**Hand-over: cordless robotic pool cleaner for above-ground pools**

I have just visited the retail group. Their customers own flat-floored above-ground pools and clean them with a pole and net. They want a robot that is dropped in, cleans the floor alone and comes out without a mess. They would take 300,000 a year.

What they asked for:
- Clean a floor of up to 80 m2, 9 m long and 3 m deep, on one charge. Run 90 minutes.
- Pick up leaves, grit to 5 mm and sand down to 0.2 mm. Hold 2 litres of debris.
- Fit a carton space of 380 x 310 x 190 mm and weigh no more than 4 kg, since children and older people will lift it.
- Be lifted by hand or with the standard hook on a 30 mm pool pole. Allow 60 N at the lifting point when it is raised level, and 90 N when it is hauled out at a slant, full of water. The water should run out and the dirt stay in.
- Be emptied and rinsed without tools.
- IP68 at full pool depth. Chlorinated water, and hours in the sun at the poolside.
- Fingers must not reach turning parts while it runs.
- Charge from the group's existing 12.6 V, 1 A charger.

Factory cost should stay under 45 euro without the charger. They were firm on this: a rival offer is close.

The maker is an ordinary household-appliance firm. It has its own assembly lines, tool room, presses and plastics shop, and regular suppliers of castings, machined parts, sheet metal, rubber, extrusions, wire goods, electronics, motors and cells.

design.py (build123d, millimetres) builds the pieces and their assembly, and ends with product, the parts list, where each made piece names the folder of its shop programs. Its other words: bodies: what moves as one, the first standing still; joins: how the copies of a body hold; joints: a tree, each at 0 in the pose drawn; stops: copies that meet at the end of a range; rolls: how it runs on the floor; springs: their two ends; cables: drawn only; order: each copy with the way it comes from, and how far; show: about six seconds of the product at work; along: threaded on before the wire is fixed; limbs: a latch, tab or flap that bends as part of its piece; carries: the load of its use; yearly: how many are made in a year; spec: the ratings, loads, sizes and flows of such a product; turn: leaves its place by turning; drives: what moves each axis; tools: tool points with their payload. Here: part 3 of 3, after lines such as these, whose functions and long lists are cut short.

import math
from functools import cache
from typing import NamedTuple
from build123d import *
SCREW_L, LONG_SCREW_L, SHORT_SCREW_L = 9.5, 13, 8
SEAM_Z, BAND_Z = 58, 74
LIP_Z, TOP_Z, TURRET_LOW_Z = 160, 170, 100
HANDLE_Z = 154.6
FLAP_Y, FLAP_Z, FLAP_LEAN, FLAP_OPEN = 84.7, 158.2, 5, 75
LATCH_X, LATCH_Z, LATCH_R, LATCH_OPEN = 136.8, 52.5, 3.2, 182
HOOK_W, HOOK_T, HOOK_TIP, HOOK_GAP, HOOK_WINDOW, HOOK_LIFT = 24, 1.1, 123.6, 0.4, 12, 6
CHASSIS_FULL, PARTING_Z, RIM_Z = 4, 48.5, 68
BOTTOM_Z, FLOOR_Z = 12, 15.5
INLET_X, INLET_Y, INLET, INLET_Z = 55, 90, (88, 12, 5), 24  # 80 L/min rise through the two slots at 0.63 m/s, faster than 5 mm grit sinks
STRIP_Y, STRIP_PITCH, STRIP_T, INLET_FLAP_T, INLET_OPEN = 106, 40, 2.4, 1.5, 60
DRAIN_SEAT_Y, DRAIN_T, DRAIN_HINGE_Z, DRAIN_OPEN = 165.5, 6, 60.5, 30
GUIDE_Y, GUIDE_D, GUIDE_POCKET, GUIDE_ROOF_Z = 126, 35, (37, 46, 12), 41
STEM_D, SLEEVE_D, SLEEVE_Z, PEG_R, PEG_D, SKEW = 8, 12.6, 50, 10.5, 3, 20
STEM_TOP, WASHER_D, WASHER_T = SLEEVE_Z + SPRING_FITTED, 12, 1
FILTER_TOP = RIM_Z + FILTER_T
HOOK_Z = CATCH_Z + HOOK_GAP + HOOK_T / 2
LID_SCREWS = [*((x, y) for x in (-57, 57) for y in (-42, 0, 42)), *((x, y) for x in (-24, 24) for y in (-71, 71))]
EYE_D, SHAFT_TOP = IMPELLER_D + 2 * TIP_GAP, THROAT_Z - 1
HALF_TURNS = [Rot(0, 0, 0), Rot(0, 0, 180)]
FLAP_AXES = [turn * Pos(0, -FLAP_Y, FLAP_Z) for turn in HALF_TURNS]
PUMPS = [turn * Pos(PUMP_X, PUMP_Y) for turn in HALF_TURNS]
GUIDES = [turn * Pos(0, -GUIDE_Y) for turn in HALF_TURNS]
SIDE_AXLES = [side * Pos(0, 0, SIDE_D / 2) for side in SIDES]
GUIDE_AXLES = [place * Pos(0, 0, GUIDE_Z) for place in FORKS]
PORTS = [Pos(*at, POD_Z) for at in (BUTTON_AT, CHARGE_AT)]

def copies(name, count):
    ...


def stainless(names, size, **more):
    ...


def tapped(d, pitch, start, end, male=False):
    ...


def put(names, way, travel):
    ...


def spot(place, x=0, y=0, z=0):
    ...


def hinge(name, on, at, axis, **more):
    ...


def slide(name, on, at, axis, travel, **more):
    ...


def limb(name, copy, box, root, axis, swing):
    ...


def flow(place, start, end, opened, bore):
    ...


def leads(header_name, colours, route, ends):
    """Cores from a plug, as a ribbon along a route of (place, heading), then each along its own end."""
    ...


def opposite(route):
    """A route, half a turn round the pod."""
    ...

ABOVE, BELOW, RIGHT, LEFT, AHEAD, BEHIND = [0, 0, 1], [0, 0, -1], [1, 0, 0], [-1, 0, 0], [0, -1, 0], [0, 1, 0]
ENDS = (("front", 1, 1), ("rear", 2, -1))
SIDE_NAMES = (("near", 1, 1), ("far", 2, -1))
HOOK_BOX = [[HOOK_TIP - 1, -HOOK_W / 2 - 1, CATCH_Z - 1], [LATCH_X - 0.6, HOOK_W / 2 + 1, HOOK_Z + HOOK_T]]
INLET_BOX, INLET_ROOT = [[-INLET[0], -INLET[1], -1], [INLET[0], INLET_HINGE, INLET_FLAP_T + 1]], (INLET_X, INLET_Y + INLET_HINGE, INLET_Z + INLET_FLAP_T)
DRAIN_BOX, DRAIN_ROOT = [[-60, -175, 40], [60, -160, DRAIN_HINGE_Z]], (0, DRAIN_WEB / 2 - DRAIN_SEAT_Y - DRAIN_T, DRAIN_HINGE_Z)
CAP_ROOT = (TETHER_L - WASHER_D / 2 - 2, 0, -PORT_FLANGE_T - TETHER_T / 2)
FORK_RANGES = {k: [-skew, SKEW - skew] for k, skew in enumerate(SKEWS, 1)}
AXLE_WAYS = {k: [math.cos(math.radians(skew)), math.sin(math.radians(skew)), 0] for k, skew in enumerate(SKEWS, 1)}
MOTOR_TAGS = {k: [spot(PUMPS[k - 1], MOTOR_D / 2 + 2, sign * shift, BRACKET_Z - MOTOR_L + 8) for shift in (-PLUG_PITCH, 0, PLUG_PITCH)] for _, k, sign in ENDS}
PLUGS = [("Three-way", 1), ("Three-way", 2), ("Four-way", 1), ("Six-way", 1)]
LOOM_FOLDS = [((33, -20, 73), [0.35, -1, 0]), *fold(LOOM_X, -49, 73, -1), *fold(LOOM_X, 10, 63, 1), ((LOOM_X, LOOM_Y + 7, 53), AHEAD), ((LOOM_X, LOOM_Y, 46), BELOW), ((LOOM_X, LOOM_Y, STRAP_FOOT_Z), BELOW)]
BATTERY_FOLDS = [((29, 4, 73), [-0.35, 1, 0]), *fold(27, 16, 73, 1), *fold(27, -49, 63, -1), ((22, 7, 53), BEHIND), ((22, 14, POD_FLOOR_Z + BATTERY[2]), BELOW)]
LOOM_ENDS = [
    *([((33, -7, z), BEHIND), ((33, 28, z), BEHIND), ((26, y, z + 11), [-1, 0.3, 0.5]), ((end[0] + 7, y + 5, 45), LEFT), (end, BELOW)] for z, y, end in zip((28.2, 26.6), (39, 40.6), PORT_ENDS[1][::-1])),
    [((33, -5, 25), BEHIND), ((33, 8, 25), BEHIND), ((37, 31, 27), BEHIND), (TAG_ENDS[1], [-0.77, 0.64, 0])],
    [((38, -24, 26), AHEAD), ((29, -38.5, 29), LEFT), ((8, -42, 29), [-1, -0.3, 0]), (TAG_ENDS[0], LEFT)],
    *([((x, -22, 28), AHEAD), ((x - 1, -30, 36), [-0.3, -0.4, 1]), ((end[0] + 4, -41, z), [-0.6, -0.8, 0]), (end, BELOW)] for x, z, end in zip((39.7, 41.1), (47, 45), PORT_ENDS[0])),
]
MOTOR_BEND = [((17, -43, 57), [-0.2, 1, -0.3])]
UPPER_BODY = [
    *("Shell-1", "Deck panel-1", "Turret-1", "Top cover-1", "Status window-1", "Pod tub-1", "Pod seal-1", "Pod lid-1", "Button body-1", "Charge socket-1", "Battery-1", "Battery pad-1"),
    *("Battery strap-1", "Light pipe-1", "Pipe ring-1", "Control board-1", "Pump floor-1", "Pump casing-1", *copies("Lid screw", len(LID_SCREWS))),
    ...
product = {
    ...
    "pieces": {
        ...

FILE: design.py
        **stainless(["Electrode nut"], "ISO10511 M4"),
        **stainless(["Cover screw", "Strap screw", "Bracket screw", "Board screw", "Stem screw"], f"TAPPING 2.9x{SCREW_L}"),
        **stainless(["Strip screw", "Shell screw", "Pod screw", "Lid screw", "Casing screw"], f"TAPPING 2.9x{LONG_SCREW_L}"),
        **stainless(["Handle screw", "Tether screw"], f"TAPPING 2.9x{SHORT_SCREW_L}"),
        **stainless(["Stem washer", "Tether washer"], "repair washer 3.2 x 12 x 1"),
        **stainless(["Motor screw"], "ISO7045 M3x6"),  # with a nylon locking patch
        **stainless(["Impeller screw"], "pan head screw M2 x 6, left-hand thread, with a nylon locking patch", grams=0.3, threads=[tapped(2, 0.4, [0, 0, 0], [0, 0, -6], male=True)]),
    },
    "bodies": {
        "chassis": ["Chassis-1"],
        "upper body": UPPER_BODY,
        "button": ["Button plunger-1"],
        "socket cap": ["Socket cap-1"],
        **{f"{end} impeller": [f"Motor rotor-{k}", f"Impeller-{k}", f"Impeller screw-{k}"] for end, k, _ in ENDS},
        **{f"{end} outlet": [f"Outlet flap-{k}"] for end, k, _ in ENDS},
        **{f"{end} fork": [f"Guide fork-{k}", f"Axle-{k + 2}", f"Stem washer-{k}", f"Stem screw-{k}"] for end, k, _ in ENDS},
        **{f"{end} wheel": [f"Guide wheel-{k}"] for end, k, _ in ENDS},
        **{f"{side} wheel": [f"Side wheel-{k}"] for side, k, _ in SIDE_NAMES},
        **{f"{side} latch": [f"Latch-{k}"] for side, k, _ in SIDE_NAMES},
    },
    "joins": [
        *([f"Latch pin-{k}", "Chassis-1", "press"] for k in (1, 2)),
        *([f"{name}-{k}", "Chassis-1", "snap"] for name in ("Drain flap", "Brush", "Side fork") for k in (1, 2)),  # barbed rubber studs; the fork's two legs
        *([f"Axle-{k}", f"Side fork-{k}", "press"] for k in (1, 2)),
        *([f"Axle-{k + 2}", f"Guide fork-{k}", "press"] for k in (1, 2)),
        ["Filter frame-1", "Filter mesh-1", "overmould"],
        ["Filter frame-1", "Chassis-1", "rests"],  # with the latches shut, shell and pod also hold it down
        ["Deck panel-1", "Shell-1", "stake"],
        ["Battery pad-1", "Battery-1", "glue"],
        *([f"Ballast pad-{k}", f"Ballast-{k}", "glue"] for k in (1, 2)),
        *([f"Ballast cover-{k}", "Chassis-1", "weld"] for k in (1, 2)),  # by ultrasound; drawn before its ridge melts
        ["Relief plug-1", "Pod lid-1", "press"],
        *([f"Electrode-{k}", "Pod tub-1", "press"] for k in (1, 2)),  # the knurl keeps it from turning, and its nut draws it home
        *([f"Shaft seal-{k}", "Pod lid-1", "press"] for k in (1, 2, 3, 4)),
        *([f"{plug} header-{k}", "Control board-1", "solder"] for plug, k in PLUGS),
        *([f"{plug} plug-{k}", f"{plug} header-{k}", "press"] for plug, k in PLUGS),  # held by its contacts and its friction lock
    ],
    "joints": [
        *(
            hinge(f"{side} latch", "chassis", [sign * LATCH_X, 0, LATCH_Z], [0, sign, 0], range=[0, LATCH_OPEN], after={f"{side} hook": HOOK_LIFT}, holds_by=[f"Latch-{k}", "Shell-1"])
            for side, k, sign in SIDE_NAMES
        ),
        slide("lift", "chassis", [0, 0, SEAM_Z], ABOVE, 90, moves="upper body", comes_out=True, lifts_off=True, after={"near latch": LATCH_OPEN, "far latch": LATCH_OPEN}),  # unlatched, only its weight keeps it on
        *(hinge(f"{end} impeller", "upper body", spot(PUMPS[k - 1], z=SHAFT_TOP), BELOW) for end, k, _ in ENDS),
        *(hinge(f"{end} outlet", "upper body", spot(FLAP_AXES[k - 1]), [-sign, 0, 0], range=[0, FLAP_OPEN], holds_by="load") for end, k, sign in ENDS),
        *(hinge(f"{end} fork", "chassis", spot(GUIDES[k - 1], z=GUIDE_ROOF_Z), ABOVE, range=FORK_RANGES[k], holds_by=[f"Guide fork-{k}", "Chassis-1"]) for end, k, _ in ENDS),
        *(hinge(f"{end} wheel", f"{end} fork", spot(GUIDE_AXLES[k - 1]), AXLE_WAYS[k]) for end, k, _ in ENDS),
        *(hinge(f"{side} wheel", "chassis", spot(SIDE_AXLES[k - 1]), RIGHT) for side, k, _ in SIDE_NAMES),
        slide("button", "upper body", spot(PORTS[0]), ABOVE, 1.2, holds_by=["Button plunger-1", "Button body-1"]),  # its own spring returns it
        hinge("socket cap", "upper body", spot(PORTS[1], *CAP_ROOT), AHEAD, range=[0, 90], flexes="Socket cap-1", holds_by=["Socket cap-1", "Charge socket-1"], lifted=True),  # the robot is charged on its side
    ],
    "limbs": [
        *(limb(f"{side} hook", f"Latch-{k}", HOOK_BOX, [sign * LATCH_X, 0, HOOK_Z], [0, sign, 0], HOOK_LIFT) for side, k, sign in SIDE_NAMES),
        *(limb(f"{end} inlet", f"Inlet flap-{3 - k}", INLET_BOX, spot(HALF_TURNS[2 - k], *INLET_ROOT), [sign, 0, 0], INLET_OPEN) for end, k, sign in ENDS),
        *(limb(f"{end} drain", f"Drain flap-{k}", DRAIN_BOX, spot(HALF_TURNS[k - 1], *DRAIN_ROOT), [-sign, 0, 0], DRAIN_OPEN) for end, k, sign in ENDS),
    ],
    "stops": [
        *({"joint": f"{end} outlet", "at": at, "between": [f"Outlet flap-{k}", other]} for end, k, _ in ENDS for at, other in ((0, "Turret-1"), (FLAP_OPEN, "Top cover-1"))),
        *({"joint": f"{end} fork", "at": at, "between": [f"Guide fork-{k}", "Chassis-1"]} for end, k, _ in ENDS for at in FORK_RANGES[k]),
        *({"joint": f"{side} latch", "at": at, "between": [f"Latch-{k}", other]} for side, k, _ in SIDE_NAMES for at, other in ((0, "Shell-1"), (LATCH_OPEN, "Chassis-1"))),
        {"joint": "lift", "at": 0, "between": ["Shell-1", "Filter frame-1"]},
    ],
    "springs": [{"copy": f"Fork spring-{k}", "from": ["chassis", spot(GUIDES[k - 1], z=SLEEVE_Z)], "to": [f"{end} fork", spot(GUIDES[k - 1], z=STEM_TOP)]} for end, k, _ in ENDS],
    "drives": [{"joint": f"{end} impeller", "by": [f"Motor stator-{k}", f"Motor rotor-{k}"], "rated": 0.045, "peak": 0.06, "speed": 16200} for end, k, _ in ENDS],  # 2700 rpm at 10.8 V
    "tools": [{"on": "Chassis-1", "at": [INLET_X, INLET_Y, BOTTOM_Z], "payload_kg": 2}],  # a suction slot, and the full tray
    "rolls": {"along": BEHIND, "wheels": [[f"{end} wheel", f"Guide wheel-{k}"] for end, k, _ in ENDS] + [[f"{side} wheel", f"Side wheel-{k}"] for side, k, _ in SIDE_NAMES]},
    # Rails: the pack's 10.8 V (12.6 V full), through the board's 3 A fuse and main switch Q2: 1.7 A, about the motor's rating, with a clean filter and the seals' drag; 3.3 V, 50 mA from the regulator.
    # Battery: J1, with its thermistor. Front motor: U2 and its bridge, J2. Rear motor: U3 and its bridge, J3. They run in turn, with no brake or encoder; each driver chops at 2.2 A by its own shunt.
    # The loom, J4: the button turns Q2 on and the controller U1 holds it; off, the pack feeds nothing. The next press, dry electrodes, a stall or the charger make U1 drop Q2, which cuts both drives.
    # Charger, 12.6 V 1 A: it feeds U1 directly, and the pack through Q4 and Q5, which U1 closes only from 0 to 45 C; open, they keep the socket's pins dead.
    # The pod's wetted walls shed its 6 W of heat at 15 K; the buzzer is heard through them.
    "cables": [
        *leads("battery", ("red", "black", "white", "white"), BATTERY_FOLDS, [[]] * 4),
        *leads("front motor", ("yellow", "blue", "green"), MOTOR_BEND, [[(tag, LEFT)] for tag in MOTOR_TAGS[1]]),
        *leads("rear motor", ("green", "blue", "yellow"), opposite(MOTOR_BEND), [[(tag, RIGHT)] for tag in MOTOR_TAGS[2]]),
        *leads("loom", ("red", "black", "grey", "grey", "blue", "blue"), LOOM_FOLDS, LOOM_ENDS),
    ],
    "order": [
        put("Chassis-1", ABOVE, 50),
        put(copies("Ballast", 2), ABOVE, 60),
        put(copies("Ballast pad", 2), ABOVE, 60),
        put(copies("Ballast cover", 2), ABOVE, 60),
        put("Drain flap-1", AHEAD, 30),
        put("Drain flap-2", BEHIND, 30),
        put(copies("Brush", 2), BELOW, 35),
        put(copies("Inlet flap", 2), ABOVE, 60),
        put(copies("Flap strip", 2), ABOVE, 60),
        put(copies("Strip screw", 4), ABOVE, 60),
        *(
            step
            for kind, first, ways in (("Side", 0, (RIGHT, LEFT)), ("Guide", 2, (AXLE_WAYS[1], [-v for v in AXLE_WAYS[2]])))
            for k, way in enumerate(ways, 1)
            for step in (
                {"group": f"{kind} wheel unit {k}", "steps": [put(f"{kind} fork-{k}", ABOVE, 20), put(f"{kind} wheel-{k}", BELOW, 45), put(f"Axle-{first + k}", way, 30)]},
                put(f"@{kind} wheel unit {k}", BELOW, 70),
            )
        ),
        put(copies("Fork spring", 2), ABOVE, 20),
        put(copies("Stem washer", 2), ABOVE, 20),
        put(copies("Stem screw", 2), ABOVE, 30),
        {"group": "filter", "steps": [put("Filter mesh-1", ABOVE, 10), put("Filter frame-1", ABOVE, 20)]},  # one piece out of the mould
        put("@filter", ABOVE, 30),
        *(
            {"group": f"motor {k}", "steps": [put([f"Motor stator-{k}", f"Motor rotor-{k}"], ABOVE, 20), put(f"Motor bracket-{k}", ABOVE, 45), put([f"Motor screw-{2 * k - 1}", f"Motor screw-{2 * k}"], ABOVE, 45)]}
            for k in (1, 2)
        ),
        {"group": "board", "steps": [put("Control board-1", ABOVE, 10), put([f"{plug} header-{k}" for plug, k in PLUGS], BELOW, 15)]},
        {"group": "lid", "steps": [
            put("Pod lid-1", ABOVE, 20),
            put("Pipe ring-1", ABOVE, 20),
            put("Light pipe-1", ABOVE, 30),
            put("@motor 1", BELOW, 50),
            put("@motor 2", BELOW, 50),
            put(copies("Bracket screw", 4), BELOW, 70),
            put(["Shaft seal-1", "Shaft seal-2"], ABOVE, 30),  # greased, over a sleeve that covers the centred shaft's flat
            put(["Shaft seal-3", "Shaft seal-4"], ABOVE, 30),
            put("@board", BELOW, 50),
            put(copies("Board screw", 4), BELOW, 60),
            put([f"{plug} plug-{k}" for plug, k in PLUGS], BELOW, 45),  # the lid lies on its back beside the tub, whose two ribbons reach it there; the battery's goes in last
        ]},
        {"group": "pod", "steps": [
            put("Pod tub-1", ABOVE, 20),
            put(copies("Port ring", 2) + copies("Electrode ring", 2), BELOW, 10),
            put(copies("Electrode", 2), BELOW, 20),
            put(copies("Electrode tag", 2), ABOVE, 85),
            put(copies("Electrode nut", 2), ABOVE, 85),
            put(["Button body-1", "Button plunger-1"], BELOW, 25),
            put("Charge socket-1", BELOW, 25),
            put(copies("Panel nut", 2), ABOVE, 85),
            put("Socket cap-1", BELOW, 15),
            put("Tether washer-1", BELOW, 15),
            put("Tether screw-1", BELOW, 20),
            put("Battery-1", ABOVE, 85),
            put("Battery pad-1", ABOVE, 65),
            put("Battery strap-1", ABOVE, 75),
            put(copies("Strap screw", 2), ABOVE, 80),
            put("Pod seal-1", ABOVE, 10),
            put("@lid", ABOVE, 60),
            put(copies("Lid screw", len(LID_SCREWS)), ABOVE, 30),
            put("Relief plug-1", ABOVE, 20),  # after the leak test
            put("Pump floor-1", ABOVE, 50),
            put(copies("Impeller", 2), ABOVE, 45),
            put(copies("Impeller screw", 2), ABOVE, 35),
            put("Pump casing-1", ABOVE, 45),
            put(copies("Casing screw", 4), ABOVE, 55),
        ]},
        {"group": "shell", "steps": [put("Shell-1", ABOVE, 20), put("Deck panel-1", ABOVE, 45)]},
        {"group": "upper body", "steps": [
            put("Turret-1", ABOVE, 20),
            *({**put(f"Outlet flap-{k}", ABOVE, 50), "turn": {"at": spot(FLAP_AXES[k - 1]), "axis": [-sign, 0, 0], "angle": FLAP_OPEN}} for _, k, sign in ENDS),
            put("Status window-1", BELOW, 60),
            put("Top cover-1", ABOVE, 20),
            put(copies("Cover screw", 4) + copies("Handle screw", 4), BELOW, 65),
            put("@shell", BELOW, 45),
            put(copies("Shell screw", 4), BELOW, 95),
            put("@pod", BELOW, 110),
            put(copies("Pod screw", 4), BELOW, 100),
        ]},
        put("@upper body", ABOVE, 90),
        *({"put": [f"Latch-{k}"], "path": [[sign * 3.1, 0, 2.5], [sign * 25, 0, 0]]} for _, k, sign in SIDE_NAMES),
        put("Latch pin-1", BEHIND, 75),
        put("Latch pin-2", AHEAD, 75),
    ],
    "show": [
        {"move": {"front impeller": 360, "front outlet": FLAP_OPEN, "front inlet": 45, "rear inlet": 45}, "seconds": 0.7},
        {"move": {"front impeller": 2520, "roll": 300}, "seconds": 1.8, "steady": True},
        {"move": {"front outlet": 0, "rear outlet": FLAP_OPEN, "rear impeller": 360}, "seconds": 0.8},
        {"move": {"rear impeller": 2520, "roll": 0}, "seconds": 1.8, "steady": True},
        {"move": {"rear outlet": 0, "front inlet": 0, "rear inlet": 0}, "seconds": 0.7},
    ],
    "carries": [{"on": ["Chassis-1"], "newtons": 20}],  # a full tray

    "spec": {
        "size": [280, 343, TOP_Z],
        "grams": 3400,
        "volts": 10.8,
        "watts": 19,
        "ip": 68,
        "run_hours": 1.5,
        # the handle: raised level off the pool's floor, and hanging nose down, full of water, which then leaves by the mesh and the front drain
        "loads": [{"on": "Turret-1", "newtons": newtons, "way": way, "at": [0, 150, HANDLE_Z]} for newtons, way in ((60, ABOVE), (90, [0, 0.85, 0.53]))],
        "flows": [
            *(flow(HALF_TURNS[2 - k] * Pos(INLET_X, INLET_Y), (0, 0, BOTTOM_Z + 2), (0, 0, RIM_Z - 8), {f"{end} inlet": INLET_OPEN}, 6) for end, k, _ in ENDS),
            *(flow(HALF_TURNS[k - 1], (80, -40, FILTER_TOP + 15), (0, 4 - FLAP_Y, FLAP_Z - 25), {f"{end} outlet": FLAP_OPEN}, 3) for end, k, _ in ENDS),
        ],
    },
}
